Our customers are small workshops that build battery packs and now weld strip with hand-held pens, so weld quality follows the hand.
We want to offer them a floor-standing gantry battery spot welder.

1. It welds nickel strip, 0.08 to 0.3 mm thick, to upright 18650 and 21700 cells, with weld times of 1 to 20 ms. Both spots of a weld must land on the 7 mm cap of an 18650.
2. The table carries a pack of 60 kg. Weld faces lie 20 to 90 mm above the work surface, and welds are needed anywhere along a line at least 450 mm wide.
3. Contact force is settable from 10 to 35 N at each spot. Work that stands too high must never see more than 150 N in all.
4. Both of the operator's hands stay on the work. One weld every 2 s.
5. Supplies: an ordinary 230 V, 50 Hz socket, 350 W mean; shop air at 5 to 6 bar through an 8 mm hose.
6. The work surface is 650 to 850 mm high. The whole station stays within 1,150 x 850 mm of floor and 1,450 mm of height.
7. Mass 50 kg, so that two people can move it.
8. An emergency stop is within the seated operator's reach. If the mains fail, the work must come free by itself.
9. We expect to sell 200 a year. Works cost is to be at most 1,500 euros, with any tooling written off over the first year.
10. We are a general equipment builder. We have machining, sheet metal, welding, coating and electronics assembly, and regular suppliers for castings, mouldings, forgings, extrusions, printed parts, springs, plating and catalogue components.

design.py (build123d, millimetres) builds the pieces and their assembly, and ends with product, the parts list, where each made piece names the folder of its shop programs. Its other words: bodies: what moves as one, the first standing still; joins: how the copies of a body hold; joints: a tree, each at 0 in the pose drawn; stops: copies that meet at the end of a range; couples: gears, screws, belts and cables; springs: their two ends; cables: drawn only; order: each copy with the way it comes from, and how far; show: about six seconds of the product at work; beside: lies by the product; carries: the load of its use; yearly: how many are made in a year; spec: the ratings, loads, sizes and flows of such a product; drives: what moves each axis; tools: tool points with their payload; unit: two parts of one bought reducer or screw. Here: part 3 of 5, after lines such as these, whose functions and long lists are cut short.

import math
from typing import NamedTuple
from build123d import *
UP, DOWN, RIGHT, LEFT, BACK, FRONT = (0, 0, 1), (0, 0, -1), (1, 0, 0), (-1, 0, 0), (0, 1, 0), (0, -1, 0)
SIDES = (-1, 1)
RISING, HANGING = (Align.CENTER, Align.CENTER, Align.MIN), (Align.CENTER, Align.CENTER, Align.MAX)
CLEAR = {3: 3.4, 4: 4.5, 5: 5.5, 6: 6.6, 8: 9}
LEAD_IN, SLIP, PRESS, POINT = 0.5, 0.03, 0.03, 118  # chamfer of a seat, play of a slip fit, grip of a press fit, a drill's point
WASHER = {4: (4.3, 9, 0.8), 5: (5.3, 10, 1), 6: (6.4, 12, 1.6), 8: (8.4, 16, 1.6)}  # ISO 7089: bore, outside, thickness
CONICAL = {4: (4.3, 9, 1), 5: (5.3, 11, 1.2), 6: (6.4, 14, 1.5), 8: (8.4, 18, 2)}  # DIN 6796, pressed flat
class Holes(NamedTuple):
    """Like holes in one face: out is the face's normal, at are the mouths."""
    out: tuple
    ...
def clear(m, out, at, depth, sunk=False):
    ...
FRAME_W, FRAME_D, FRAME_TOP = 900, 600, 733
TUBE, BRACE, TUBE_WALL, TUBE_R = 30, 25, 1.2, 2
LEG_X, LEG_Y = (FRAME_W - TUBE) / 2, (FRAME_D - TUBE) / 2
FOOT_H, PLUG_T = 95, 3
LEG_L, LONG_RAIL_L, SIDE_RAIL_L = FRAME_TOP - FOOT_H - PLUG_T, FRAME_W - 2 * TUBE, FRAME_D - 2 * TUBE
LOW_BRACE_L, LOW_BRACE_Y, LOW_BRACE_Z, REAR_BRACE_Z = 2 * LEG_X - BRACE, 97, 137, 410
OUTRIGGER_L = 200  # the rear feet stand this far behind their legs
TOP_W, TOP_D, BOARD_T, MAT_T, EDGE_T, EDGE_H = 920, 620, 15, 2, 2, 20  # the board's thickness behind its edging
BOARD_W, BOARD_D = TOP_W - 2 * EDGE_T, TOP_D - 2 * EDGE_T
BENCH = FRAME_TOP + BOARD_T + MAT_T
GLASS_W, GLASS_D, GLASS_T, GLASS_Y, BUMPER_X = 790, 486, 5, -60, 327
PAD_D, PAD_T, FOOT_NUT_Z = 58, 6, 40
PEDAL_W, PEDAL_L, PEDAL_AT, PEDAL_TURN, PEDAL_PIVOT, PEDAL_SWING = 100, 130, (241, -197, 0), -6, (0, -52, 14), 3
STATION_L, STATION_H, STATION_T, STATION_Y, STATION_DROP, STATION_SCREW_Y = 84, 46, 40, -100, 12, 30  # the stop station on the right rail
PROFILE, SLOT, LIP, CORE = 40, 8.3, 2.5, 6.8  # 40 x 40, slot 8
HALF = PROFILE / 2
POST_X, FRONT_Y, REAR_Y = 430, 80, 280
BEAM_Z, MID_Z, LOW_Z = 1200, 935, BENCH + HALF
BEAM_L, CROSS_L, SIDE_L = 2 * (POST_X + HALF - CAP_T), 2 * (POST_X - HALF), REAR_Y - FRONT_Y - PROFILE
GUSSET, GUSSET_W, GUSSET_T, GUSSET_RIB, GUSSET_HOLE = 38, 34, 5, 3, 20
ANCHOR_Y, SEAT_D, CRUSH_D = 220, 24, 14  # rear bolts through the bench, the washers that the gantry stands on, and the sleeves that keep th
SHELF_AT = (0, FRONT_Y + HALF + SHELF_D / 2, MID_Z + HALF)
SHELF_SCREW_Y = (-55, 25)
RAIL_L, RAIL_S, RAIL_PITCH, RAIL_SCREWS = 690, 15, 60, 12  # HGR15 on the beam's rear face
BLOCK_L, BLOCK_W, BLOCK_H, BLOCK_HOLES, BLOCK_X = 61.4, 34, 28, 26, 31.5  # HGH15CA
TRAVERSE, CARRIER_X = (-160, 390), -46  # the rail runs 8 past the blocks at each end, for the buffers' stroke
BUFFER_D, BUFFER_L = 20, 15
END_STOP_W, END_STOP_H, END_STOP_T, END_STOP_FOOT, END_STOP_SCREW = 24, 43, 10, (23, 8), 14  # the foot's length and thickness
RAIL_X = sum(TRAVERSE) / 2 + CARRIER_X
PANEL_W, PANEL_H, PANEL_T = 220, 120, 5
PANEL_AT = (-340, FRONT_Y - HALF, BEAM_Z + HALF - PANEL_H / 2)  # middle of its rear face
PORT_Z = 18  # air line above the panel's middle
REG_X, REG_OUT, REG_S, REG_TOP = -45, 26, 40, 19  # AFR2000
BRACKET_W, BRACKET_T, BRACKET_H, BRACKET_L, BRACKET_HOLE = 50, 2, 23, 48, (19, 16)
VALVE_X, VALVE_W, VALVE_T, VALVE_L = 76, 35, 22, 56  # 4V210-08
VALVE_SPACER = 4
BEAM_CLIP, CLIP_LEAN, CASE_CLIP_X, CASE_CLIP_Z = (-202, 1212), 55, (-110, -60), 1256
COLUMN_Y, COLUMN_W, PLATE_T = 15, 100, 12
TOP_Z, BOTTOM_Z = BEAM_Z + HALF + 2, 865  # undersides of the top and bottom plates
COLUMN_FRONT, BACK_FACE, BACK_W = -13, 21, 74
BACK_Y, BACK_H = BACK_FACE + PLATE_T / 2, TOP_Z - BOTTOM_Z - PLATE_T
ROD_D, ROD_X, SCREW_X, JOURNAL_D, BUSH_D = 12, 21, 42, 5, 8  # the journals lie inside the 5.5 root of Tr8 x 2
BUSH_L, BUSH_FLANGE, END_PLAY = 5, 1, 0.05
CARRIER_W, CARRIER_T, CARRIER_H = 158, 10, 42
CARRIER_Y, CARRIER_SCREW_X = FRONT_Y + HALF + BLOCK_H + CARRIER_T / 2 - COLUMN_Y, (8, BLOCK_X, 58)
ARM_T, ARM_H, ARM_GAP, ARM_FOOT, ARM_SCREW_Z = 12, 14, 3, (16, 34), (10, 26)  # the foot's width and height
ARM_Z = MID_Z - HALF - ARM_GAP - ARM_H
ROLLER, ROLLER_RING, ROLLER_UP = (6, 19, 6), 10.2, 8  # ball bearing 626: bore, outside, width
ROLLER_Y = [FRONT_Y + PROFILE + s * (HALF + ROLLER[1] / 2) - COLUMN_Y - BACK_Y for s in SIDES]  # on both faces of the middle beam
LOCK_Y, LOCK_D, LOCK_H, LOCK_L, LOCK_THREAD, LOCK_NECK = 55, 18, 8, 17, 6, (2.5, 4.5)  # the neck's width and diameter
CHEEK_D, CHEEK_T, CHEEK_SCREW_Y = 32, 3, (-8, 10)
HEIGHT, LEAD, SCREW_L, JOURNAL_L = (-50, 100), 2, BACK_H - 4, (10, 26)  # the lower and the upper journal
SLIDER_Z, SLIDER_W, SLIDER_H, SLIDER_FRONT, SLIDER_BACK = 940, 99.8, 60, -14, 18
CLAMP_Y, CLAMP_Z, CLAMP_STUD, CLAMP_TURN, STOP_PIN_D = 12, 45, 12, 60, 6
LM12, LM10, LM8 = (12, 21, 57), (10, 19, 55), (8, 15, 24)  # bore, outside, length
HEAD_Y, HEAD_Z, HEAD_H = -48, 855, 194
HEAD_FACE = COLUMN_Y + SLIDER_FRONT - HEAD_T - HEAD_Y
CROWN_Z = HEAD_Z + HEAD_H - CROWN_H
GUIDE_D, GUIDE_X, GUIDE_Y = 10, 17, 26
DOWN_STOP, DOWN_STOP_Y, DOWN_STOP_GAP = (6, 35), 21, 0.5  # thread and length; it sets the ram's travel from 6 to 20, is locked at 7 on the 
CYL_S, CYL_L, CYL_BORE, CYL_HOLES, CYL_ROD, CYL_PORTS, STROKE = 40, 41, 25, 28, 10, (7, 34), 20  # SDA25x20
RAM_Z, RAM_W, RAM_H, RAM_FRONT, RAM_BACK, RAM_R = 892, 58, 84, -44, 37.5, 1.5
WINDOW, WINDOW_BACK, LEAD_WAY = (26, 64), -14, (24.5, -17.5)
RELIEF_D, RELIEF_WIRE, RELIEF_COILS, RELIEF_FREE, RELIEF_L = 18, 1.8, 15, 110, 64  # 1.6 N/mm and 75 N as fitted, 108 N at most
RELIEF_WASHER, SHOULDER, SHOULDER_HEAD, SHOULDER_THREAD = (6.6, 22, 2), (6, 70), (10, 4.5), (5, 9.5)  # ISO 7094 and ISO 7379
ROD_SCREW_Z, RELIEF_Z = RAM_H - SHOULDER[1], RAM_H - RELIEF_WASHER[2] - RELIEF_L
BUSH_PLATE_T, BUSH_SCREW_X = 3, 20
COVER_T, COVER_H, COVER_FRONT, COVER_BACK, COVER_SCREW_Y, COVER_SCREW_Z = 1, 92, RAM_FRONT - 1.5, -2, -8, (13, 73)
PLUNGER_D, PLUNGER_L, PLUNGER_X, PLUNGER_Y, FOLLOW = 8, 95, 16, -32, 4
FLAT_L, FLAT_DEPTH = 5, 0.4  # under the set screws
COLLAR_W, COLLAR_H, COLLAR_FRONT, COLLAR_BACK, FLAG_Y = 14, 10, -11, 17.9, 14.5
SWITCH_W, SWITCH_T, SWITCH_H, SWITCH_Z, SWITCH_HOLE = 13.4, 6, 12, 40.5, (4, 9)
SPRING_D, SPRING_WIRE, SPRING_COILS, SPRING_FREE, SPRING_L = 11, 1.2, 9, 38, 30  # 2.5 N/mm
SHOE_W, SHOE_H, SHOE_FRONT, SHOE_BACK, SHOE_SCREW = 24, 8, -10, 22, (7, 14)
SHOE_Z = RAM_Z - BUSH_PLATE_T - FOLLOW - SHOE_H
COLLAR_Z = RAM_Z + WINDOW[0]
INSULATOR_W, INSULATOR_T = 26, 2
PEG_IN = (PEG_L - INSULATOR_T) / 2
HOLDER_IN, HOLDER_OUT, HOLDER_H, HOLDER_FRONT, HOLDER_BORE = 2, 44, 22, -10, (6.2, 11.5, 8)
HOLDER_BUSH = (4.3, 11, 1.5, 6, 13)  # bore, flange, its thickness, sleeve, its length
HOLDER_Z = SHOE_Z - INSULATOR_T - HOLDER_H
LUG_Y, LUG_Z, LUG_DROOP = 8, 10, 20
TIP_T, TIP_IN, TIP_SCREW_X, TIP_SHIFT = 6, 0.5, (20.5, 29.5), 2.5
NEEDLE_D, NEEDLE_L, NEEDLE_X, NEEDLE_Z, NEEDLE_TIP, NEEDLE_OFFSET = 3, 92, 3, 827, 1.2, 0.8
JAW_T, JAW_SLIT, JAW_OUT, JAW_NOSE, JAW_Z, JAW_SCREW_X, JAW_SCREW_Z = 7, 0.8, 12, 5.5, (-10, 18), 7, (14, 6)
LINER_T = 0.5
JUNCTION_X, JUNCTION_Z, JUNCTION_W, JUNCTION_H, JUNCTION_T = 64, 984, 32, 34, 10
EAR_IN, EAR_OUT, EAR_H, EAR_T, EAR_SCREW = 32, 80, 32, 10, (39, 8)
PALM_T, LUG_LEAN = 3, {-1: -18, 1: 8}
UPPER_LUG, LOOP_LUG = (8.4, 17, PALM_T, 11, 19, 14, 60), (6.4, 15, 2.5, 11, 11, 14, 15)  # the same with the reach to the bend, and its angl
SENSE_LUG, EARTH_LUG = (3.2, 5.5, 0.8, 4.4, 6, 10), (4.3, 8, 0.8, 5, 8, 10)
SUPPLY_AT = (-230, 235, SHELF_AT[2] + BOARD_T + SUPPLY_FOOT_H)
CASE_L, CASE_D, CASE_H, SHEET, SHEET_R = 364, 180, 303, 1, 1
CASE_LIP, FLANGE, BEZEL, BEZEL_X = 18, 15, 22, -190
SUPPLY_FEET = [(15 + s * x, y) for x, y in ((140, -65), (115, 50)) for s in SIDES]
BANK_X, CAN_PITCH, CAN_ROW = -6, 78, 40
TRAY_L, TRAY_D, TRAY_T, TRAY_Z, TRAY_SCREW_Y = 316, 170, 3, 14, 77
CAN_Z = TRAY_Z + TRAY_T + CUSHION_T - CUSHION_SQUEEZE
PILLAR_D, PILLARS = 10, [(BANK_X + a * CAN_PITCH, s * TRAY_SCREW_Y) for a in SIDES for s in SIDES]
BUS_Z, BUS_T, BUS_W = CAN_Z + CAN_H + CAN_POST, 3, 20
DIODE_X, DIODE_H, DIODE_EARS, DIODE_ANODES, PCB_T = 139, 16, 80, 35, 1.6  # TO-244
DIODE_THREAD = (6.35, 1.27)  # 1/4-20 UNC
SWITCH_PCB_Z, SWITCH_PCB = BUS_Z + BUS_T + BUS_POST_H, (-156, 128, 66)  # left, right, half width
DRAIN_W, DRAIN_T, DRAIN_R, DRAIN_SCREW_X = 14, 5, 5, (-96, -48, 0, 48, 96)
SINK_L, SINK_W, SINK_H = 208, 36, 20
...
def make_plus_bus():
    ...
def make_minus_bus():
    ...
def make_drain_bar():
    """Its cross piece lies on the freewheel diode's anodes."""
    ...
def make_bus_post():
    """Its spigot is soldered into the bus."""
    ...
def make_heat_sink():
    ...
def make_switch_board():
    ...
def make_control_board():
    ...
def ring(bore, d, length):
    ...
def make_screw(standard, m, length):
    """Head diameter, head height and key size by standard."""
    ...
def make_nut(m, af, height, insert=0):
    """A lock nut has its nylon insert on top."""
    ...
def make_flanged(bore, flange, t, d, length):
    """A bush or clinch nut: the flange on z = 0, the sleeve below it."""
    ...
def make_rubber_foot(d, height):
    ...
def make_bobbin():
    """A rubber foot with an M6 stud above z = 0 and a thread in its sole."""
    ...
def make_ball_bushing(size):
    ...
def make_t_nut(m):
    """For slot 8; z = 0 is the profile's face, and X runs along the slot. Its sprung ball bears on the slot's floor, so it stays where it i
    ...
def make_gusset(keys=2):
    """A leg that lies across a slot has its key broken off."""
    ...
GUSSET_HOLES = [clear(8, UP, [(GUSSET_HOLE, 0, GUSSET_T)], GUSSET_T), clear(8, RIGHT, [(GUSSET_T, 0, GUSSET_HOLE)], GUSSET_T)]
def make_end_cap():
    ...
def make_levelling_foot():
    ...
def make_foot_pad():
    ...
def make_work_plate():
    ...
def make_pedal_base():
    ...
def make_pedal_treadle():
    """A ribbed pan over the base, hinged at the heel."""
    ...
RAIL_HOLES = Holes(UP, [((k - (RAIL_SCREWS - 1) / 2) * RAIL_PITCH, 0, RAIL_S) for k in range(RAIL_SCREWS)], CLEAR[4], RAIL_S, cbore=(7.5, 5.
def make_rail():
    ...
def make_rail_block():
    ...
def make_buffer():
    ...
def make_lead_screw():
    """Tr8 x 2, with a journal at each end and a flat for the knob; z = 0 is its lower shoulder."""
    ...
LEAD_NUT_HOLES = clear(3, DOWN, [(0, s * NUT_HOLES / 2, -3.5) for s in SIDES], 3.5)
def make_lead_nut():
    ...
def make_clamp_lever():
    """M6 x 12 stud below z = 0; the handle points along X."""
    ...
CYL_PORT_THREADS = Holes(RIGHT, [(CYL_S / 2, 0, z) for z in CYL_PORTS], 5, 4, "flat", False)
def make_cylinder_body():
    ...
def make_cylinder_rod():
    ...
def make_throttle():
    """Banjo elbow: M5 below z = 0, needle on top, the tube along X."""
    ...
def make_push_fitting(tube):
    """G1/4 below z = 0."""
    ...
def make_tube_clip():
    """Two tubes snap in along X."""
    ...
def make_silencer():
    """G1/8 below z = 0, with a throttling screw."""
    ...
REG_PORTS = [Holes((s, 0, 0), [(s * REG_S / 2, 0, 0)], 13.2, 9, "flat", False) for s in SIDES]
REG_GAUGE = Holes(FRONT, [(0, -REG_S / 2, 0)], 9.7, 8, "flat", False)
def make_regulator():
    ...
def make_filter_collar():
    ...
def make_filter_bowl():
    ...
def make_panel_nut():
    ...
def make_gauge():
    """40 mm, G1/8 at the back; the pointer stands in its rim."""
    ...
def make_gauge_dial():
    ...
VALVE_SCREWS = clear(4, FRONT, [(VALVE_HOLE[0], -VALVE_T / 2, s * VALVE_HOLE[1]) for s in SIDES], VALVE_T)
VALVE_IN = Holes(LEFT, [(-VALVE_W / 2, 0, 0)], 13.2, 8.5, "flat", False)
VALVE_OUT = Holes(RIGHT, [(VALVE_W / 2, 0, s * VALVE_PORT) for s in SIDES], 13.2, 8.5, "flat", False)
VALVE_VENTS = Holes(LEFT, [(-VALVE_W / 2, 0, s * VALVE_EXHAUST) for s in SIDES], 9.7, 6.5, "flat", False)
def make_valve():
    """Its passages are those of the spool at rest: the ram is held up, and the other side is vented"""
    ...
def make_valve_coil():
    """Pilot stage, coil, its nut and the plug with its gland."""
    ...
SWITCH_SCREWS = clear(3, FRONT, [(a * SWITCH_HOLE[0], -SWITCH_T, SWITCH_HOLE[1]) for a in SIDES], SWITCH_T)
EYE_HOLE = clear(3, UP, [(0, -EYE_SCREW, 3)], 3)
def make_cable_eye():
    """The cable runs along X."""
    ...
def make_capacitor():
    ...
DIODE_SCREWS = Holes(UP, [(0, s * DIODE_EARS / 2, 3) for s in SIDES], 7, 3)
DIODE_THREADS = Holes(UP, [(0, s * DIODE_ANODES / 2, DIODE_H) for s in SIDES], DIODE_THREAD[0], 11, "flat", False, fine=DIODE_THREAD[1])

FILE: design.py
def make_diode():
    """Its base is the common cathode; the two anodes stand on top."""
    with BuildPart() as p:
        Box(20, 92, 3, align=RISING)
        Box(20, 63, DIODE_H - 3, align=RISING)
        for x, y, _ in DIODE_THREADS.at:
            boss(14, DIODE_H, (x, y, 0))
        pierce(DIODE_SCREWS, DIODE_THREADS)
    return p.part


PSU_THREADS = Holes(DOWN, [(a * PSU_HOLES / 2, 0, 0) for a in SIDES], 3, 4, "flat", False)


def make_auxiliary_supply():
    with BuildPart() as p:
        Box(78, 51, 28, align=RISING)
        pierce(PSU_THREADS)
    return p.part


FAN_SCREWS = Holes(DOWN, [(a * FAN_HOLES / 2, b * FAN_HOLES / 2, -FAN_T) for a in SIDES for b in SIDES], 4.3, FAN_T)


def make_fan():
    with BuildPart() as p:
        extrude(outline(oblong(-FAN_S / 2, FAN_S / 2, -FAN_S / 2, FAN_S / 2, 4)), FAN_T, dir=DOWN)
        boss(FAN_S - 3, FAN_T, out=DOWN, mode=Mode.SUBTRACT)
        boss(26, FAN_T - 2, (0, 0, -1), DOWN)
        with Locations((0, 0, -FAN_T / 2)), PolarLocations(20.5, 7):
            Box(17, 1.2, 14, rotation=(40, 0, 0))
        pierce(FAN_SCREWS)
    return p.part


def make_fan_guard():
    with BuildPart() as p:
        with BuildSketch():
            for r in (29, 23, 17, 11):
                Circle(r)
                Circle(r - 1.6, mode=Mode.SUBTRACT)
            for turn in (45, 135):
                Rectangle(FAN_HOLES * math.sqrt(2), 1.6, rotation=turn)
            with GridLocations(FAN_HOLES, FAN_HOLES, 2, 2):
                Circle(4)
                Circle(2.25, mode=Mode.SUBTRACT)
        extrude(amount=1.6)
    return p.part


INLET_SCREWS = clear(3, UP, [(a * (INLET_HOLES / 2 + 2), 0, 3) for a in SIDES], 3)


def make_inlet():
    with BuildPart() as p:
        extrude(outline(oblong(-25, 25, -17, 17, 5)), 3, dir=UP)
        extrude(outline(oblong(0.2 - INLET_CUT[0] / 2, INLET_CUT[0] / 2 - 0.2, 0.2 - INLET_CUT[1] / 2, INLET_CUT[1] / 2 - 0.2, 1.5)), 22, dir=DOWN)
        slab(-12, 12, -4, 13, -14, 3, Mode.SUBTRACT)
        for x, y in ((-7, 3), (0, 7), (7, 3)):
            slab(x - 1, x + 1, y - 2, y + 2, -14, -1)
        pierce(INLET_SCREWS)
    return p.part


TERMINAL_SCREWS = clear(4, UP, [(0, b * TERMINAL_HOLES / 2, 5) for b in SIDES], 5)
TERMINAL_THREADS = [Holes(out, [(0, 0, z)], 8, 16, "flat", False) for out, z in ((UP, TERMINAL_OUT + 2), (DOWN, -TERMINAL_IN))]


def make_terminal_body():
    with BuildPart() as p:
        extrude(outline(oblong(-15, 15, -23, 23, 6)), 5, dir=UP)
        boss(26, TERMINAL_OUT)
        boss(18, TERMINAL_IN - 2, out=DOWN)
        boss(14, TERMINAL_OUT + TERMINAL_IN, (0, 0, -TERMINAL_IN), mode=Mode.SUBTRACT)
        pierce(TERMINAL_SCREWS)
    return p.part


def make_terminal_core():
    with BuildPart() as p:
        boss(14, TERMINAL_OUT + TERMINAL_IN + 2, (0, 0, -TERMINAL_IN))
        pierce(*TERMINAL_THREADS)
    return p.part


def make_thermostat():
    with BuildPart() as p:
        spin([(0, -5), (2, -5), (2, 0), (8, 0), (8, 11), (0, 11)])
    return p.part


LCD_SCREWS = Holes(DOWN, [(a * LCD_HOLES[0], b * LCD_HOLES[1], -PCB_T) for a in SIDES for b in SIDES], 3.2, PCB_T)


def make_display():
    with BuildPart() as p:
        Box(2 * LCD_HOLES[0] + 7, 2 * LCD_HOLES[1] + 7, PCB_T, align=HANGING)
        Box(78, 50, LCD_IN - SHEET - 0.5, align=RISING)
        pierce(LCD_SCREWS)
    return p.part


def make_key():
    with BuildPart() as p:
        spin([(0, -14), (4.75, -14), (4.75, -SHEET), (3.5, -SHEET), (3.5, 3), (2, 3), (2, 8), (0, 8)])
        slab(-3, 3, -0.3, 0.3, -19.1, -14)
    return p.part


def make_rocker():
    with BuildPart() as p:
        slab(-9.5, 9.5, -6.35, 6.35, -11, 0)
        slab(-3.9, 3.9, -2.4, 2.4, -17.1, -11)
        slab(-10.5, 10.5, -7.5, 7.5, 0, 2)
        extrude(outline([(-8.3, 2), (8.3, 2), (8.3, 5.1), (-8.3, 3)], Plane.XZ), 5, both=True)
    return p.part


MUSHROOM = [(14.5, 0), (14.5, 7), (8, 7), (8, 14), (16, 14), (16, 22, 4), (0, 24)]


def make_stop_button():
    with BuildPart() as p:
        spin([(0, -38), (11, -38), (11, 0), *MUSHROOM])
    return p.part


STATION_SCREWS = Holes(UP, [(s * STATION_SCREW_Y, STATION_DROP, STATION_T) for s in SIDES], CLEAR[4], STATION_T, cbore=(9, STATION_T - 4))
STATION_GLAND = (STATION_L / 2 + 12, 0, 10)


def make_stop_station():
    """A shut box with two screw wells; its button stands on one end and its gland on the other."""
    with BuildPart() as p:
        extrude(outline(oblong(-STATION_L / 2, STATION_L / 2, -STATION_H / 2, STATION_H / 2, 4)), STATION_T, dir=UP)
        boss(14, 12, STATION_GLAND, LEFT)
        pierce(STATION_SCREWS)
    return p.part


def make_station_button():
    with BuildPart() as p:
        spin([(0, 0), *MUSHROOM])
    return p.part


# ---------------------------------------------------------------- places
def lay(at, z, x):
    return Plane(origin=at, x_dir=x, z_dir=z).location


def seats(places, *tables, lift=0):
    """Where the screws of these holes bear, pointing out of the face."""
    return [p * facing(Vector(a) + Vector(h.out) * (lift - h.cbore[1]), h.out) for p in places for h in tables for a in h.at]


def inward(places, *tables, sunk=0):
    """Places at the holes' mouths, or sunk below them, pointing into the piece."""
    return [p * facing(Vector(a) - Vector(h.out) * sunk, -Vector(h.out)) for p in places for h in tables for a in h.at]


def grubs(places, holes, length, flat=0):
    return seats(places, holes, lift=length - holes.depth + 1 - flat)


def stacked(places, *names):
    """Washers one on another, then the screw or nut on top of them."""
    for name in names:
        AT[name] = places
        places = [p * Pos(Z=WASHERS[name][2] if name in WASHERS else 0) for p in places]


def toward(degrees, start, side):
    return Vector(start) * math.cos(math.radians(degrees)) + Vector(side) * math.sin(math.radians(degrees))


PLAIN_WASHERS = {"Anchor washer": 8, "Junction washer": 8, "Shelf washer": 6, "Supply washer": 6, "Roller washer": 6, "Transformer washer": 6, "Post washer": 5, "Thrust washer": 5,
                 "Keeper washer": 4, "Bush washer": 4}
SPRING_WASHERS = {"Ear washer": 8, "Terminal washer": 8, "Bus washer": 8, "Holder washer": 6, "Diode washer": 6, "Anode washer": 6, "Plus washer": 5, "Minus washer": 5, "Drain washer": 4}
WASHERS = {name: table[m] for names, table in ((PLAIN_WASHERS, WASHER), (SPRING_WASHERS, CONICAL)) for name, m in names.items()}
WASHERS |= {"Gantry seat": (8.4, SEAT_D, MAT_T), "Earth washer": (4.3, 8, 0.8), "Bond washer": (4.3, 14, 1), "Relief washer": RELIEF_WASHER}
AT = {}

CORNERS = [(a * LEG_X, b * LEG_Y) for a in SIDES for b in SIDES]
RAIL_Z, EDGE_Z = FRAME_TOP - TUBE / 2, BENCH - EDGE_H / 2
AT["Leg"] = [Pos(x, y, FOOT_H + PLUG_T) for x, y in CORNERS]
AT["Outrigger"] = [lay((s * LEG_X, FRAME_D / 2, LOW_BRACE_Z), BACK, LEFT) for s in SIDES]
FEET = [(x, y + OUTRIGGER_L if y > 0 else y) for x, y in CORNERS]
# the last two plugs close the outriggers; the front feet's nuts lie on their plugs, the rear feet's under the outriggers
AT["Leg plug"] = [Pos(x, y, FOOT_H) for x, y in CORNERS] + [p * Pos(Z=OUTRIGGER_L) for p in AT["Outrigger"]]
AT["Weld nut"] = seats(AT["Leg plug"][:4:2], PLUG_HOLE) + seats(AT["Outrigger"], OUTRIGGER_HOLE)
AT["Levelling foot"] = AT["Foot pad"] = [Pos(x, y, 0) for x, y in FEET]
AT["Foot nut"] = [Pos(x, y, FOOT_NUT_Z) for x, y in FEET]
AT["Long rail"] = [lay((-LONG_RAIL_L / 2, s * LEG_Y, RAIL_Z), RIGHT, BACK) for s in SIDES]
AT["Left rail"], AT["Right rail"] = ([lay((s * LEG_X, -SIDE_RAIL_L / 2, RAIL_Z), BACK, LEFT)] for s in SIDES)
AT["Side stretcher"] = [lay((s * LEG_X, -SIDE_RAIL_L / 2, LOW_BRACE_Z), BACK, LEFT) for s in SIDES]
AT["Low stretcher"] = [lay((-LOW_BRACE_L / 2, LOW_BRACE_Y, LOW_BRACE_Z), RIGHT, BACK)]
AT["Rear stretcher"] = [lay((-LONG_RAIL_L / 2, LEG_Y, REAR_BRACE_Z), RIGHT, BACK)]
AT["Bench top"] = [Pos(Z=FRAME_TOP)]
AT["Bench mat"] = [Pos(Z=FRAME_TOP + BOARD_T)]
AT["Top screw"] = seats(AT["Long rail"], LONG_RAIL_HOLES)
AT["Long edging"] = [lay((-s * TOP_W / 2, s * (BOARD_D + EDGE_T) / 2, EDGE_Z), (s, 0, 0), (0, s, 0)) for s in SIDES]
AT["Short edging"] = [lay((s * (BOARD_W + EDGE_T) / 2, -BOARD_D / 2, EDGE_Z), BACK, LEFT) for s in SIDES]
AT["Edging screw"] = seats(AT["Long edging"], EDGE_HOLES)
AT["Work plate"] = [Pos(0, GLASS_Y, BENCH)]
AT["Plate stop"] = [facing((s * BUMPER_X, GLASS_Y + GLASS_D / 2 + 6.5, BENCH), DOWN) for s in SIDES]
AT["Pedal base"] = AT["Pedal treadle"] = [PEDAL := Pos(PEDAL_AT) * Rot(Z=PEDAL_TURN)]
AT["Stop station"] = [STATION := lay((FRAME_W / 2, STATION_Y, RAIL_Z - STATION_DROP), RIGHT, BACK)]
AT["Station button"] = [STATION * facing((-STATION_L / 2, 0, STATION_T / 2), LEFT)]
AT["Station screw"] = seats([STATION], STATION_SCREWS)

AT["Front post"] = [Pos(s * POST_X, FRONT_Y, BENCH) for s in SIDES]
AT["Rear post"] = [Pos(s * POST_X, REAR_Y, BENCH) for s in SIDES]
AT["Top beam"] = [lay((-BEAM_L / 2, FRONT_Y, BEAM_Z), RIGHT, BACK)]
AT["Cross beam"] = [lay((-CROSS_L / 2, y, z), RIGHT, BACK) for y, z in ((REAR_Y, LOW_Z), (REAR_Y, MID_Z), (FRONT_Y + PROFILE, MID_Z))]
AT["Side beam"] = [lay((s * POST_X, FRONT_Y + HALF, z), BACK, LEFT) for z in (LOW_Z, MID_Z) for s in SIDES]
AT["End cap"] = [lay((s * BEAM_L / 2, FRONT_Y, BEAM_Z), (s, 0, 0), BACK) for s in SIDES]
RUNS = {"Front post": UP, "Rear post": UP, "Top beam": RIGHT, "Cross beam": RIGHT, "Side beam": BACK}


def corner_brackets(n, s):
    """Corner, then each leg's direction and the profile that it lies on."""
    x, inner, front, rear, low, mid = s * (POST_X - HALF), (-s, 0, 0), f"Front post-{n}", f"Rear post-{n}", f"Side beam-{n}", f"Side beam-{n + 2}"
    return [((x, FRONT_Y, BEAM_Z - HALF), inner, "Top beam-1", DOWN, front),
            ((x, REAR_Y, MID_Z - HALF), inner, "Cross beam-2", DOWN, rear),
            ((x, REAR_Y, LOW_Z + HALF), inner, "Cross beam-1", UP, rear),
            ((x, REAR_Y - HALF, LOW_Z), inner, "Cross beam-1", FRONT, low),
            ((s * POST_X, REAR_Y - HALF, MID_Z - HALF), FRONT, mid, DOWN, rear),
            ((s * POST_X, REAR_Y - HALF, LOW_Z + HALF), FRONT, low, UP, rear),
            ((s * POST_X, FRONT_Y + HALF, MID_Z - HALF), BACK, mid, DOWN, front),
            ((s * POST_X, FRONT_Y + HALF, LOW_Z + HALF), BACK, low, UP, front)]


BRACKETS = corner_brackets(1, -1) + corner_brackets(2, 1) + [((s * (POST_X - HALF), FRONT_Y + HALF, MID_Z), (-s, 0, 0), "Cross beam-3", FRONT, f"Front post-{n}") for n, s in enumerate(SIDES, 1)]
AT["Corner bracket"], AT["Cross bracket"] = ([lay(corner, b, a) for corner, a, _, b, _ in some] for some in (BRACKETS[:-2], BRACKETS[-2:]))
AT["Bracket screw"] = seats(AT["Corner bracket"] + AT["Cross bracket"], *GUSSET_HOLES)
AT["Anchor washer"] = [facing((x, y, FRAME_TOP - TUBE_WALL), DOWN) for x, y in ANCHORS]
AT["Post bolt"], AT["Anchor bolt"] = ([p * Pos(Z=WASHER[8][2]) for p in pair] for pair in (AT["Anchor washer"][:2], AT["Anchor washer"][2:]))
AT["Gantry seat"] = [Pos(x, y, BENCH - MAT_T) for x, y in ANCHORS]
AT["Crush sleeve"] = [Pos(x, y, FRAME_TOP) for x, y in ANCHORS]
AT["Shelf"] = [Pos(SHELF_AT)]
AT["Shelf mat"] = [Pos(SHELF_AT) * Pos(Z=BOARD_T)]
stacked(seats(AT["Shelf"], SHELF_HOLES), "Shelf washer", "Shelf screw")
stacked(seats(AT["Shelf"], SHELF_SUPPLY), "Supply washer", "Supply screw")
AT["Bond washer"] = [BOND := lay((BOND_X, REAR_Y + HALF, MID_Z), BACK, LEFT)]
AT["Rail"] = [lay((RAIL_X, FRONT_Y + HALF, BEAM_Z), BACK, RIGHT)]
AT["Rail screw"] = seats(AT["Rail"], RAIL_HOLES)
AT["Rail block"] = [lay((CARRIER_X + s * BLOCK_X, FRONT_Y + HALF, BEAM_Z), BACK, RIGHT) for s in SIDES]
AT["End stop"] = [Pos(x + CARRIER_X + s * (CARRIER_W / 2 + BUFFER_L), FRONT_Y + HALF, BEAM_Z) * Rot(Y=90 - 90 * s) for s, x in zip(SIDES, TRAVERSE)]
AT["End stop screw"] = seats(AT["End stop"], END_STOP_HOLE)
AT["Buffer"] = inward(AT["End stop"], END_STOP_THREAD, sunk=END_STOP_T)

AT["Air panel"] = [PANEL := lay(PANEL_AT, FRONT, RIGHT)]
AIR_LINE = Pos(PANEL_AT) * Pos(0, -PANEL_T, PORT_Z)
AT["Panel screw"] = seats([PANEL], PANEL_HOLES)
AT["Regulator bracket"] = [AIR_LINE * Pos(REG_X, 0, REG_TOP)]
AT["Regulator screw"] = seats(AT["Regulator bracket"], BRACKET_HOLES)
AT["Regulator"] = AT["Filter collar"] = AT["Filter bowl"] = [REGULATOR := AIR_LINE * Pos(REG_X, -REG_OUT, 0)]
AT["Panel nut"] = [REGULATOR * Pos(Z=REG_TOP + BRACKET_T)]
AT["Gauge"] = AT["Gauge dial"] = [REGULATOR * lay(REG_GAUGE.at[0], FRONT, RIGHT)]
AT["Valve"] = AT["Valve coil"] = [VALVE := AIR_LINE * Pos(VALVE_X, -VALVE_SPACER - VALVE_T / 2, 0)]
AT["Valve spacer"] = seats([PANEL], PANEL_VALVE)
AT["Valve screw"] = seats([VALVE], VALVE_SCREWS)
AT["Hose fitting"] = seats([REGULATOR], *REG_PORTS) + seats([VALVE], VALVE_IN)
AT["Tube fitting"] = seats([VALVE], VALVE_OUT)
AT["Silencer"] = seats([VALVE], VALVE_VENTS)
AT["Tube clip"] = [lay((BEAM_CLIP[0], FRONT_Y - HALF, BEAM_CLIP[1]), FRONT, toward(CLIP_LEAN, RIGHT, UP)),
                   *[lay((x, SUPPLY_AT[1] - CASE_D / 2, CASE_CLIP_Z), FRONT, RIGHT) for x in CASE_CLIP_X]]

# which profile each T-nut lies in, where, and which way it faces
T_NUTS = {8: [(name, Vector(corner) + Vector(leg) * GUSSET_HOLE, out) for corner, a, on_a, b, on_b in BRACKETS for name, leg, out in ((on_a, a, b), (on_b, b, a))]
          + [(f"Side beam-{n}", (s * POST_X, ANCHOR_Y, BENCH), DOWN) for n, s in enumerate(SIDES, 1)],
          6: [(name, p.position, FRONT) for name, p in zip(("Top beam-1", "Top beam-1", "Front post-1"), seats([PANEL], PANEL_HOLES, lift=-PANEL_T))]
          + [("Top beam-1", p.position, BACK) for p in inward(AT["End stop"], END_STOP_HOLE, sunk=END_STOP_FOOT[1])]
          + [(f"Side beam-{n}", (s * POST_X, SHELF_AT[1] + y, SHELF_AT[2]), UP) for n, s in enumerate(SIDES, 3) for y in SHELF_SCREW_Y],
          4: [("Top beam-1", p.position, BACK) for p in inward(AT["Rail"], RAIL_HOLES, sunk=RAIL_S)] + [("Cross beam-2", BOND.position, BACK)]}
for m, nuts in T_NUTS.items():
    AT[f"T-nut M{m}"] = [lay(at, out, RUNS[name.rpartition("-")[0]]) for name, at, out in nuts]

COLUMN, HEAD = Pos(Y=COLUMN_Y), Pos(Y=HEAD_Y)
AT["Top plate"] = [TOP := COLUMN * Pos(Z=TOP_Z)]
AT["Bottom plate"] = [BOTTOM := COLUMN * Pos(Z=BOTTOM_Z)]
AT["Back plate"] = [BOTTOM * Pos(0, BACK_Y, PLATE_T)]
AT["Back plate screw"] = seats([TOP], TOP_BACK) + seats([BOTTOM], BOTTOM_BACK)
AT["Carrier plate"] = [TOP * Pos(CARRIER_X, CARRIER_Y)]
AT["Block screw"] = seats(AT["Carrier plate"], CARRIER_BLOCKS)
AT["Carrier screw"] = seats([TOP], TOP_CARRIER)
AT["Glide pad"] = [COLUMN * Pos(0, BACK_FACE + PLATE_T, BEAM_Z)]
AT["Pad screw"] = seats(AT["Back plate"], BACK_PAD)
AT["Roller arm"] = [ARM := COLUMN * Pos(-(BACK_W + ARM_T) / 2, BACK_Y, ARM_Z)]
AT["Arm screw"] = seats([ARM], ARM_SCREWS)
AT["Roller spacer"] = [ARM * Pos(0, y, ARM_H) for y in ROLLER_Y]
AT["Roller"] = AT["Roller ring"] = [p * Pos(Z=ROLLER_UP) for p in AT["Roller spacer"]]
AT["Roller bolt"] = [p * Pos(Z=ROLLER[2]) for p in AT["Roller"]]
stacked(seats([ARM], ARM_AXLES), "Roller washer", "Roller nut")
AT["Cheek"] = [BOTTOM * lay((x, 0, 0), RIGHT, BACK) for x in (-COLUMN_W / 2 - CHEEK_T, COLUMN_W / 2)]
AT["Cheek screw"] = seats([TOP, BOTTOM], *END_CHEEKS, lift=CHEEK_T)
AT["Column rod"] = [BOTTOM * Pos(X=s * ROD_X) for s in SIDES]
AT["Column grub"] = grubs([BOTTOM], BOTTOM_GRUBS, 6)
# the top plate's bushes lie between the knob and the thrust washer, so they locate the screw both ways; its lower end floats
AT["Journal bush"] = seats([BOTTOM, TOP], END_BUSH) + inward([TOP], END_BUSH, sunk=PLATE_T)
AT["Thrust washer"] = [TOP * Pos(SCREW_X, 0, -BUSH_FLANGE - END_PLAY - WASHER[JOURNAL_D][2])]
AT["Lead screw"] = [AT["Thrust washer"][0] * Pos(Z=-SCREW_L)]
AT["Height knob"] = [TOP * Pos(SCREW_X, 0, PLATE_T + BUSH_FLANGE)]
AT["Knob grub"] = grubs(AT["Height knob"], KNOB_GRUB, 8, FLAT_DEPTH)
AT["Traverse lock"] = [COLUMN * Pos(SCREW_X, LOCK_Y, BEAM_Z + HALF)]
AT["Slider"] = [SLIDER := COLUMN * Pos(Z=SLIDER_Z)]
AT["Column bushing"] = inward([SLIDER], SLIDER_SEATS)
stacked(seats([SLIDER], SLIDER_KEEPERS), "Keeper washer", "Keeper screw")
AT["Lead nut"] = [SLIDER * Pos(X=SCREW_X)]
AT["Lead nut screw"] = seats(AT["Lead nut"], LEAD_NUT_HOLES)
AT["Clamp lever"] = [SLIDER * lay((COLUMN_W / 2 + CHEEK_T, CLAMP_Y, CLAMP_Z), RIGHT, toward(35, FRONT, DOWN))]
AT["Stop pin"] = seats([SLIDER], SLIDER_STOP, lift=-SLIDER_STOP.depth)
AT["Head dowel"] = seats([SLIDER], SLIDER_DOWELS, lift=-SLIDER_DOWELS.depth)
AT["Head screw"] = seats([SLIDER], SLIDER_MOUNT)

AT["Head plate"] = [HEAD * Pos(0, HEAD_FACE, HEAD_Z)]
AT["Cylinder block"] = [CROWN := HEAD * Pos(Z=CROWN_Z)]
AT["Head ledge"] = [HEAD * Pos(Z=HEAD_Z)]
AT["Cylinder block screw"] = seats(AT["Head plate"], HEAD_CROWN)
AT["Ledge screw"] = seats(AT["Head plate"], HEAD_LEDGE)
AT["Stroke rod"] = [HEAD * Pos(s * GUIDE_X, GUIDE_Y, HEAD_Z) for s in SIDES]
AT["Ledge grub"] = grubs(AT["Head ledge"], LEDGE_GRUBS, 6)
AT["Down stop"] = [HEAD * facing((0, DOWN_STOP_Y, RAM_Z - BUSH_PLATE_T - STROKE - DOWN_STOP_GAP - DOWN_STOP[1]), DOWN)]
AT["Down stop nut"] = seats(AT["Head ledge"], LEDGE_STOP)
AT["Cylinder body"] = AT["Cylinder rod"] = [CYLINDER := CROWN * Pos(Z=-CYL_L)]
AT["Cylinder screw"] = seats([CROWN], CROWN_CYLINDER)
AT["Throttle"] = [CYLINDER * lay(p, RIGHT, FRONT) for p in CYL_PORT_THREADS.at]
AT["Head plug"] = seats([CROWN], *CROWN_PLUGS)
JUNCTIONS = [HEAD * Pos(s * JUNCTION_X, HEAD_FACE - EAR_T, JUNCTION_Z) for s in SIDES]  # on the ears' front faces
AT["Junction ear"] = [p * Pos(Y=EAR_T / 2) * Rot(Y=90 - 90 * s) for p, s in zip(JUNCTIONS, SIDES)]
AT["Ear screw"] = seats(AT["Junction ear"], EAR_SCREWS)
AT["Junction loop lug"] = [p * lay((0, -PALM_T, 0), BACK, DOWN) for p in JUNCTIONS]  # its barrel turns back under the ear
AT["Junction feed lug"] = [p * lay((0, -PALM_T, 0), FRONT, toward(LUG_LEAN[s], UP, RIGHT)) for p, s in zip(JUNCTIONS, SIDES)]
AT["Junction block"] = [p * Pos(Y=-2 * PALM_T) for p in JUNCTIONS]
stacked(seats(AT["Junction block"], JUNCTION_HOLE), "Junction washer", "Junction bolt")
stacked([p * facing((0, EAR_T, 0), BACK) for p in JUNCTIONS], "Ear washer", "Junction nut")

AT["Ram"] = [RAM := HEAD * Pos(Z=RAM_Z)]
AT["Stroke bushing"] = inward([RAM], RAM_GUIDES)
AT["Plunger bushing"] = inward([RAM], RAM_PLUNGERS)
AT["Bush plate"] = AT["Ram cover"] = [RAM * Pos(Z=-BUSH_PLATE_T)]
AT["Bush plate screw"] = seats(AT["Bush plate"], BUSH_PLATE_SCREWS)
AT["Ram guard"] = [RAM * lay((x, 0, 0), RIGHT, BACK) for x in (-RAM_W / 2 - COVER_T, RAM_W / 2)]
AT["Ram cover screw"] = seats(AT["Ram cover"], *COVER_HOLES) + seats([RAM], *RAM_GUARDS, lift=COVER_T)
AT["Rod screw"] = [RAM * facing((0, 0, ROD_SCREW_Z), DOWN)]
AT["Relief spring"], AT["Relief washer"] = ([RAM * Pos(Z=RELIEF_Z + z)] for z in (0, RELIEF_L))
AT["Firing switch"] = [RAM * Pos(s * PLUNGER_X, WINDOW_BACK, SWITCH_Z) for s in SIDES]
AT["Switch screw"] = seats(AT["Firing switch"], SWITCH_SCREWS)
PLUNGERS = [HEAD * Pos(s * PLUNGER_X, PLUNGER_Y) for s in SIDES]
SPRING_Z = COLLAR_Z + COLLAR_H
AT["Plunger"] = [p * Pos(Z=SHOE_Z) for p in PLUNGERS]
AT["Plunger collar"] = [p * Pos(Z=COLLAR_Z) for p in PLUNGERS]
AT["Flag pin"] = [p * Pos(Y=FLAG_Y) for p in AT["Plunger collar"]]
AT["Collar grub"] = grubs(AT["Plunger collar"], COLLAR_GRUB, 6, FLAT_DEPTH)
AT["Force spring"] = [p * Pos(Z=SPRING_Z) for p in PLUNGERS]
AT["Force knob"] = [p * Pos(Z=SPRING_Z + SPRING_L) for p in PLUNGERS]
AT["Plunger shoe"] = [p * Pos(Z=SHOE_Z + SHOE_H / 2) for p in PLUNGERS]
AT["Shoe grub"] = grubs(AT["Plunger shoe"], SHOE_GRUB, 6, FLAT_DEPTH)
AT["Insulator"] = [p * Pos(Z=SHOE_Z - INSULATOR_T) for p in PLUNGERS]
AT["Left holder"] = AT["Right holder"] = [HOLDER := HEAD * Pos(0, PLUNGER_Y, HOLDER_Z)]
TIP, JAW = HOLDER * Pos(Y=HOLDER_FRONT - TIP_T / 2), HOLDER * Pos(Y=HOLDER_FRONT - TIP_T - JAW_T / 2)
AT["Needle plate"], AT["Needle clamp"] = ([p * Rot(Z=90 - 90 * s) for s in SIDES] for p in (TIP, JAW))
AT["Insulating bush"] = seats([HOLDER], *[holder_holes(s)[0] for s in SIDES])
stacked([p * Pos(Z=HOLDER_BUSH[2]) for p in AT["Insulating bush"]], "Bush washer", "Holder screw")
AT["Holder dowel"] = seats([HOLDER], *[holder_holes(s)[3] for s in SIDES], lift=-PEG_IN)
AT["Needle plate screw"] = seats([TIP], *[needle_plate_holes(s)[0] for s in SIDES])
AT["Clamp liner"] = [JAW * Pos(LINER_T / 2 - TIP_IN, 0, JAW_Z[0])]
AT["Needle"] = [Pos(s * (NEEDLE_X - NEEDLE_OFFSET), JAW.position.Y, NEEDLE_Z) * Rot(Z=90 - 90 * s) for s in SIDES]
AT["Sense lug"] = [JAW * lay(jaw_holes(s).at[0], FRONT, UP) for s in SIDES]
AT["Sense resistor"] = [p * facing((SENSE_LUG[4] + SENSE_LUG[5], 0, SENSE_LUG[3] / 2), RIGHT) for p in AT["Sense lug"]]
AT["Needle clamp screw"] = [p * Pos(Z=lift) for s in SIDES for p, lift in zip(seats([JAW], jaw_holes(s)), (SENSE_LUG[2], 0))]
AT["Holder lug"] = [HOLDER * lay((s * HOLDER_OUT, LUG_Y, LUG_Z), (s, 0, 0), toward(LUG_DROOP, BACK, DOWN)) for s in SIDES]
stacked([p * Pos(Z=LOOP_LUG[2]) for p in AT["Holder lug"]], "Holder washer", "Holder bolt")

AT["Chassis"] = AT["Supply cover"] = AT["Bezel"] = AT["Rear panel"] = CASE = [SUPPLY := Pos(SUPPLY_AT)]
AT["Supply foot"] = [SUPPLY * Pos(x, y) for x, y in SUPPLY_FEET]
AT["Supply foot nut"] = inward(CASE, CHASSIS_FEET, sunk=SHEET)
CLINCHED = {"Chassis": (CHASSIS_FRONT, CHASSIS_BACK, CHASSIS_BEZEL), "Supply cover": (LID_BEZEL,), "Rear panel": (*REAR_NUTS, REAR_INLET_NUTS, REAR_EYE_NUT)}
for sheet, tables in CLINCHED.items():
    AT[sheet + " nut"] = inward(CASE, *tables, sunk=SHEET)
AT["Cover screw"], AT["Bezel screw"], AT["Rear panel screw"] = (seats(CASE, *tables) for tables in (LID_HOLES, BEZEL_HOLES, CHASSIS_REAR))
AT["Tray standoff"] = inward(CASE, CHASSIS_TRAY)
AT["Capacitor tray"] = [TRAY := SUPPLY * Pos(Z=TRAY_Z)]
AT["Capacitor cushion"] = [TRAY * Pos(Z=TRAY_T)]
AT["Tray screw"] = seats([TRAY], TRAY_FIX)
AT["Capacitor"] = [SUPPLY * Pos(x, y, CAN_Z) for x, y in CANS]
AT["Capacitor nut"] = [TRAY * facing((x, y, 0), DOWN) for x, y in CANS]
AT["Deck pillar"] = [TRAY * Pos(x, y, TRAY_T) for x, y in PILLARS]
AT["Pillar screw"] = seats([TRAY], TRAY_PILLARS)
AT["Plus bus"] = AT["Minus bus"] = BUS = [SUPPLY * Pos(Z=BUS_Z)]
AT["Plus bus nut"] = seats(BUS, PLUS_DIODE)
AT["Freewheel diode"] = [SUPPLY * Pos(DIODE_X, 0, BUS_Z + BUS_T)]
stacked(seats(AT["Freewheel diode"], DIODE_SCREWS), "Diode washer", "Diode screw")
AT["Bus post"] = seats(BUS, PLUS_HOLES, MINUS_HOLES)
AT["Switch board"] = [SWITCH_BOARD := SUPPLY * Pos(BANK_X, 0, SWITCH_PCB_Z)]
AT["Post washer"] = seats([SWITCH_BOARD], SWITCH_PCB_PLUS, SWITCH_PCB_MINUS)
for pole, holes in (("Plus", SWITCH_PCB_PLUS), ("Minus", SWITCH_PCB_MINUS)):
    stacked(seats([SWITCH_BOARD], holes, lift=WASHERS["Post washer"][2]), pole + " washer", pole + " screw")
AT["Drain bar"] = [SUPPLY * Pos(Z=SWITCH_PCB_Z + PCB_T)]
AT["Heat sink"] = [SWITCH_BOARD * lay((-SINK_L / 2, 0, PCB_T + DRAIN_T), RIGHT, BACK)]
stacked(seats([SWITCH_BOARD], SWITCH_PCB_DRAIN), "Drain washer", "Drain screw")
stacked(seats(AT["Drain bar"], DRAIN_ANODES), "Anode washer", "Anode screw")
AT["Thermostat"] = seats(AT["Drain bar"], DRAIN_THERMOSTAT)
AT["Terminal body"] = AT["Terminal core"] = TERMINALS = [SUPPLY * lay(p, RIGHT, BACK) for p in REAR_TERMINALS.at]
AT["Terminal stiffener"] = [SUPPLY * lay((REAR_X - SHEET - STIFFENER_T, 0, TERMINAL_Z), RIGHT, BACK)]
AT["Terminal screw"] = seats(TERMINALS, TERMINAL_SCREWS)
stacked([p * facing((0, 0, -TERMINAL_IN - t), DOWN) for p, t in zip(TERMINALS, (BUS_T, DRAIN_T))], "Bus washer", "Bus bolt")
AT["Current coil"] = [TERMINALS[0] * Pos(Z=1 - TERMINAL_IN)]
AT["Terminal lug"] = [p * Pos(Z=TERMINAL_OUT + 2) * Rot(Z=-90) for p in TERMINALS]

stacked([p * Pos(Z=PALM_T) for p in AT["Terminal lug"]], "Terminal washer", "Terminal bolt")
AT["Fan guard"] = [SUPPLY * lay(p, RIGHT, BACK) for p in REAR_FANS.at]
AT["Fan"] = [p * Pos(Z=-SHEET) for p in AT["Fan guard"]]
AT["Fan screw"] = seats(CASE, REAR_FAN_SCREWS, lift=1.6)
AT["Fan nut"] = seats(AT["Fan"], FAN_SCREWS)
AT["Mains inlet"] = [SUPPLY * lay((REAR_X, *INLET_AT), RIGHT, BACK)]
AT["Inlet screw"] = seats(AT["Mains inlet"], INLET_SCREWS)
AT["Cable eye"] = [EYE := SUPPLY * lay((REAR_X, *EYE_AT), RIGHT, BACK)]
AT["Eye screw"] = seats([EYE], EYE_HOLE)
SOCKETS = seats(CASE, REAR_SOCKETS)
AT |= {name: [place] for name, place in zip(SOCKET_POLES, SOCKETS)}
AT["Socket nut"] = inward(CASE, REAR_SOCKETS, sunk=SHEET)
EARTHED = [("Rear panel", REAR_EARTH, FRONT), ("Bezel", BEZEL_EARTH, FRONT), ("Chassis", CHASSIS_EARTH, FRONT), ("Supply cover", LID_EARTH, FRONT), ("Rear panel", REAR_BOND, DOWN)]  # sheet, hole, the lug's way
AT["Earth stud"] = [SUPPLY * lay(h.at[0], -Vector(h.out), way) for _, h, way in EARTHED]
AT["Earth lug"] = [p * Pos(Z=SHEET) for p in AT["Earth stud"]] + [BOND * Pos(Z=WASHERS["Bond washer"][2])]
AT["Earth washer"] = [p * Pos(Z=EARTH_LUG[2]) for p in AT["Earth lug"]]
AT["Earth nut"], AT["Bond screw"] = ([p * Pos(Z=WASHERS["Earth washer"][2]) for p in under] for under in (AT["Earth washer"][:-1], AT["Earth washer"][-1:]))
AT["Deck"] = [DECK := SUPPLY * Pos(Z=DECK_Z)]
AT["Deck screw"] = seats([DECK], DECK_PILLARS)
AT["Transformer"] = seats([DECK], DECK_TOROID)
AT["Transformer bolt"] = inward([DECK], DECK_TOROID, sunk=DECK_T)  # its head lies under the deck, 8 above the heat sink
stacked(seats([DECK], DECK_TOROID, lift=TOROID_H), "Transformer washer", "Transformer nut")
AT["Thyristor bridge"], AT["Auxiliary supply"] = ([DECK * Pos(*at, DECK_T)] for at in (BRIDGE_AT, PSU_AT))
AT["Charge resistor"] = [DECK * Pos(*at, DECK_T) for at in CHARGE_AT]
AT["Deck thermostat"] = seats([DECK], DECK_THERMOSTAT)
AT["Bleed resistor"] = [DECK * lay((*BLEED_AT, DECK_T), UP, BACK)]
AT["Bridge screw"], AT["Resistor screw"] = seats([DECK], DECK_BRIDGE, lift=3), seats([DECK], DECK_RESISTORS, lift=RESISTOR_EAR[1])
AT["Auxiliary screw"] = seats([DECK], DECK_PSU)
AT["Board standoff"] = inward([DECK], DECK_STANDOFFS)
AT["Control board"] = [CONTROL := DECK * Pos(*CONTROL_AT, CONTROL_UP)]
AT["Board screw"] = seats([CONTROL], CONTROL_SCREWS)
AT["Display standoff"] = inward(CASE, BEZEL_LCD)
AT["Display"] = [SUPPLY * lay((BEZEL_X + LCD_IN, 0, LCD_Z), LEFT, BACK)]
AT["Display screw"] = seats(AT["Display"], LCD_SCREWS)
AT["Key"] = AT["Key nut"] = seats(CASE, BEZEL_KEYS)
AT["Mains switch"] = [SUPPLY * lay((BEZEL_X, ROCKER_Y, KEY_Z), LEFT, BACK)]
AT["Stop button"] = seats(CASE, BEZEL_STOP)
AT["Stop button nut"] = inward(CASE, BEZEL_STOP, sunk=SHEET)


def placed(name, piece):
    return [place * piece for place in AT[name]]


# screws: standard, thread, length; those of the head, ram and plungers, and all set screws but the down stop, go in with medium thread locker
SCREWS = {"Top screw": ("TAPPING", 4.2, 13), "Edging screw": ("TAPPING", 2.9, 16), "Bracket screw": ("ISO7380", 8, 16), "Post bolt": ("ISO4762", 8, 35), "Anchor bolt": ("ISO4762", 8, 30),
          "Shelf screw": ("ISO7380", 6, 20), "Rail screw": ("ISO4762", 4, 20), "Panel screw": ("ISO7380", 6, 12), "Regulator screw": ("ISO7380", 4, 6), "Valve screw": ("ISO7380", 4, 30),
          "Back plate screw": ("ISO4762", 6, 20), "Block screw": ("ISO4762", 4, 10), "Carrier screw": ("ISO4762", 5, 16), "Pad screw": ("ISO4762", 5, 16), "Arm screw": ("ISO4762", 5, 20), "Cheek screw": ("ISO4762", 4, 10),
          "Keeper screw": ("ISO7380", 4, 6), "Lead nut screw": ("ISO4762", 3, 10), "Head screw": ("ISO4762", 6, 35), "Cylinder block screw": ("ISO4762", 5, 16), "Ledge screw": ("ISO4762", 4, 16), "Cylinder screw": ("ISO4762", 6, 30),
          "Ear screw": ("ISO4762", 4, 16), "Junction bolt": ("ISO4762", 8, 40), "Bush plate screw": ("ISO7380", 4, 10), "Ram cover screw": ("ISO7380", 3, 6),
          "Switch screw": ("ISO4762", 3, 12), "Holder screw": ("ISO4762", 4, 25), "Needle plate screw": ("ISO7380", 4, 12), "Needle clamp screw": ("ISO4762", 3, 12), "Holder bolt": ("ISO4017", 6, 12),
          "Cover screw": ("ISO7380", 3, 6), "Bezel screw": ("ISO7380", 3, 6), "Rear panel screw": ("ISO7380", 3, 6), "Tray screw": ("ISO4762", 4, 10), "Pillar screw": ("ISO4762", 4, 10),
          "Plus screw": ("ISO4762", 5, 30), "Minus screw": ("ISO4762", 5, 30), "Drain screw": ("ISO4762", 4, 16), "Terminal screw": ("ISO7380", 4, 10), "Bus bolt": ("ISO4762", 8, 16),
          "Terminal bolt": ("ISO4017", 8, 16), "Fan screw": ("ISO7380", 4, 35), "Inlet screw": ("ISO7380", 3, 8), "Deck screw": ("ISO4762", 4, 10), "Transformer bolt": ("ISO4762", 6, 65),
          "Bridge screw": ("ISO4762", 4, 8), "Resistor screw": ("ISO4762", 3, 8), "Auxiliary screw": ("ISO7380", 3, 6), "Board screw": ("ISO7380", 3, 6), "Display screw": ("ISO7380", 3, 6),
          "Diode screw": ("ISO4762", 6, 12), "Anode screw": ("UNC", DIODE_THREAD[0], 15.9), "Supply screw": ("ISO4762", 6, 25), "Bond screw": ("ISO7380", 4, 10),
          "Station screw": ("TAPPING", 4.2, 13), "End stop screw": ("ISO7380", 6, 16), "Roller bolt": ("ISO4762", 6, 40), "Eye screw": ("ISO7380", 3, 8)}


def screws(name):
    return placed(name, make_screw(*SCREWS[name]))


def washers(name):
    return placed(name, ring(*WASHERS[name]))


if __name__ == "__main__":
    assembly = Compound(children=[
        *placed("Leg", make_leg()),  # Leg
        *placed("Leg plug", make_leg_plug()),  # Leg plug
        *placed("Long rail", make_long_rail()),  # Long rail
        *placed("Left rail", make_left_rail()),  # Left rail
        *placed("Right rail", make_right_rail()),  # Right rail
        *placed("Side stretcher", make_side_stretcher()),  # Side stretcher
        *placed("Low stretcher", make_low_stretcher()),  # Low stretcher
        *placed("Rear stretcher", make_rear_stretcher()),  # Rear stretcher
        *placed("Outrigger", make_outrigger()),  # Outrigger
        *placed("Bench top", make_bench_top()),  # Bench top
        *placed("Bench mat", make_bench_mat()),  # Bench mat
        *placed("Long edging", make_long_edging()),  # Long edging
        *placed("Short edging", make_short_edging()),  # Short edging
        *placed("Front post", make_front_post()),  # Front post
        *placed("Rear post", make_rear_post()),  # Rear post
        *placed("Top beam", make_top_beam()),  # Top beam
        *placed("Cross beam", make_cross_beam()),  # Cross beam
        *placed("Side beam", make_side_beam()),  # Side beam
        *placed("Shelf", make_shelf()),  # Shelf
        *placed("Shelf mat", make_shelf_mat()),  # Shelf mat
        *placed("End stop", make_end_stop()),  # End stop
        *placed("Air panel", make_air_panel()),  # Air panel
        *placed("Regulator bracket", make_regulator_bracket()),  # Regulator bracket
        *placed("Top plate", make_top_plate()),  # Top plate
        *placed("Bottom plate", make_bottom_plate()),  # Bottom plate
        *placed("Back plate", make_back_plate()),  # Back plate
        *placed("Carrier plate", make_carrier_plate()),  # Carrier plate
        *placed("Glide pad", make_glide_pad()),  # Glide pad
        *placed("Roller arm", make_roller_arm()),  # Roller arm
        *placed("Cheek", make_cheek()),  # Cheek
        *placed("Column rod", make_column_rod()),  # Column rod
        *placed("Height knob", make_height_knob()),  # Height knob
        *placed("Traverse lock", make_traverse_lock()),  # Traverse lock
        *placed("Slider", make_slider()),  # Slider
        *placed("Head plate", make_head_plate()),  # Head plate
        *placed("Cylinder block", make_cylinder_block()),  # Cylinder block
        *placed("Head ledge", make_head_ledge()),  # Head ledge
        *placed("Stroke rod", make_stroke_rod()),  # Stroke rod
        *placed("Junction ear", make_junction_ear()),  # Junction ear
        *placed("Junction block", make_junction_block()),  # Junction block
        *placed("Ram", make_ram()),  # Ram
        *placed("Relief spring", make_relief_spring()),  # Relief spring
        *placed("Bush plate", make_bush_plate()),  # Bush plate
        *placed("Ram cover", make_ram_cover()),  # Ram cover
        *placed("Ram guard", make_ram_guard()),  # Ram guard
        *placed("Plunger", make_plunger()),  # Plunger
        *placed("Plunger collar", make_plunger_collar()),  # Plunger collar
        *placed("Force spring", make_force_spring()),  # Force spring
        *placed("Force knob", make_force_knob()),  # Force knob
        *placed("Plunger shoe", make_plunger_shoe()),  # Plunger shoe
        *placed("Insulator", make_insulator()),  # Insulator
        *placed("Left holder", make_left_holder()),  # Left holder
        *placed("Right holder", make_right_holder()),  # Right holder
        *placed("Needle plate", make_needle_plate()),  # Needle plate
        *placed("Needle clamp", make_needle_clamp()),  # Needle clamp
        *placed("Clamp liner", make_clamp_liner()),  # Clamp liner
        *placed("Needle", make_needle()),  # Needle
        *placed("Chassis", make_chassis()),  # Chassis
        *placed("Supply cover", make_supply_cover()),  # Supply cover
        *placed("Bezel", make_bezel()),  # Bezel
        *placed("Rear panel", make_rear_panel()),  # Rear panel
        *placed("Terminal stiffener", make_terminal_stiffener()),  # Terminal stiffener
        *placed("Capacitor tray", make_capacitor_tray()),  # Capacitor tray
        *placed("Capacitor cushion", make_capacitor_cushion()),  # Capacitor cushion
        *placed("Deck pillar", make_deck_pillar()),  # Deck pillar
        *placed("Deck", make_deck()),  # Deck
        *placed("Plus bus", make_plus_bus()),  # Plus bus
        *placed("Minus bus", make_minus_bus()),  # Minus bus
        *placed("Bus post", make_bus_post()),  # Bus post
        *placed("Drain bar", make_drain_bar()),  # Drain bar
        *placed("Heat sink", make_heat_sink()),  # Heat sink
        *placed("Switch board", make_switch_board()),  # Switch board
        *placed("Control board", make_control_board()),  # Control board
        *placed("Levelling foot", make_levelling_foot()),  # Levelling foot
        *placed("Foot pad", make_foot_pad()),  # Foot pad
        *placed("Work plate", make_work_plate()),  # Work plate
        *placed("Pedal base", make_pedal_base()),  # Pedal base
        *placed("Pedal treadle", make_pedal_treadle()),  # Pedal treadle
        *placed("End cap", make_end_cap()),  # End cap
        *placed("Rail", make_rail()),  # Rail
        *placed("Rail block", make_rail_block()),  # Rail block
        *placed("Buffer", make_buffer()),  # Buffer
        *placed("Roller", ring(ROLLER_RING + 0.1, *ROLLER[1:])),  # Roller
        *placed("Roller ring", ring(ROLLER[0], ROLLER_RING, ROLLER[2])),  # Roller ring
        *placed("Regulator", make_regulator()),  # Regulator
        *placed("Filter collar", make_filter_collar()),  # Filter collar
        *placed("Filter bowl", make_filter_bowl()),  # Filter bowl
        *placed("Panel nut", make_panel_nut()),  # Panel nut
        *placed("Gauge", make_gauge()),  # Gauge
        *placed("Gauge dial", make_gauge_dial()),  # Gauge dial
        *placed("Valve", make_valve()),  # Valve
        *placed("Valve coil", make_valve_coil()),  # Valve coil
        *placed("Silencer", make_silencer()),  # Silencer
        *placed("Lead screw", make_lead_screw()),  # Lead screw
        *placed("Lead nut", make_lead_nut()),  # Lead nut
        *placed("Clamp lever", make_clamp_lever()),  # Clamp lever
        *placed("Cylinder body", make_cylinder_body()),  # Cylinder body
        *placed("Cylinder rod", make_cylinder_rod()),  # Cylinder rod
        *placed("Throttle", make_throttle()),  # Throttle
        *placed("Capacitor", make_capacitor()),  # Capacitor
        *placed("Freewheel diode", make_diode()),  # Freewheel diode
        *placed("Thermostat", make_thermostat()),  # Thermostat
        *placed("Deck thermostat", make_thermostat()),  # Deck thermostat
        *placed("Terminal body", make_terminal_body()),  # Terminal body
        *placed("Terminal core", make_terminal_core()),  # Terminal core
        *placed("Fan", make_fan()),  # Fan
        *placed("Fan guard", make_fan_guard()),  # Fan guard
        *placed("Auxiliary supply", make_auxiliary_supply()),  # Auxiliary supply
        *placed("Display", make_display()),  # Display
        *placed("Key", make_key()),  # Key
        *placed("Key nut", make_nut(7, 10, 2)),  # Key nut
        *placed("Stop button", make_stop_button()),  # Stop button
        *placed("Stop station", make_stop_station()),  # Stop station
        *placed("Station button", make_station_button()),  # Station button
        *placed("Corner bracket", make_gusset()),  # Corner bracket
        *placed("Cross bracket", make_gusset(keys=1)),  # Cross bracket
        *placed("T-nut M8", make_t_nut(8)),  # T-nut M8
        *placed("T-nut M6", make_t_nut(6)),  # T-nut M6
        *placed("T-nut M4", make_t_nut(4)),  # T-nut M4
        *placed("Plate stop", make_rubber_foot(12, 8)),  # Plate stop
        *placed("Supply foot", make_bobbin()),  # Supply foot
        *placed("Hose fitting", make_push_fitting(8)),  # Hose fitting
        *placed("Tube fitting", make_push_fitting(6)),  # Tube fitting
        *placed("Tube clip", make_tube_clip()),  # Tube clip
        *placed("Cable eye", make_cable_eye()),  # Cable eye
        *placed("Journal bush", make_flanged(JOURNAL_D + 0.04, 12, BUSH_FLANGE, BUSH_D + PRESS, BUSH_L)),  # Journal bush
        *placed("Column bushing", make_ball_bushing(LM12)),  # Column bushing
        *placed("Stroke bushing", make_ball_bushing(LM10)),  # Stroke bushing
        *placed("Plunger bushing", make_ball_bushing(LM8)),  # Plunger bushing
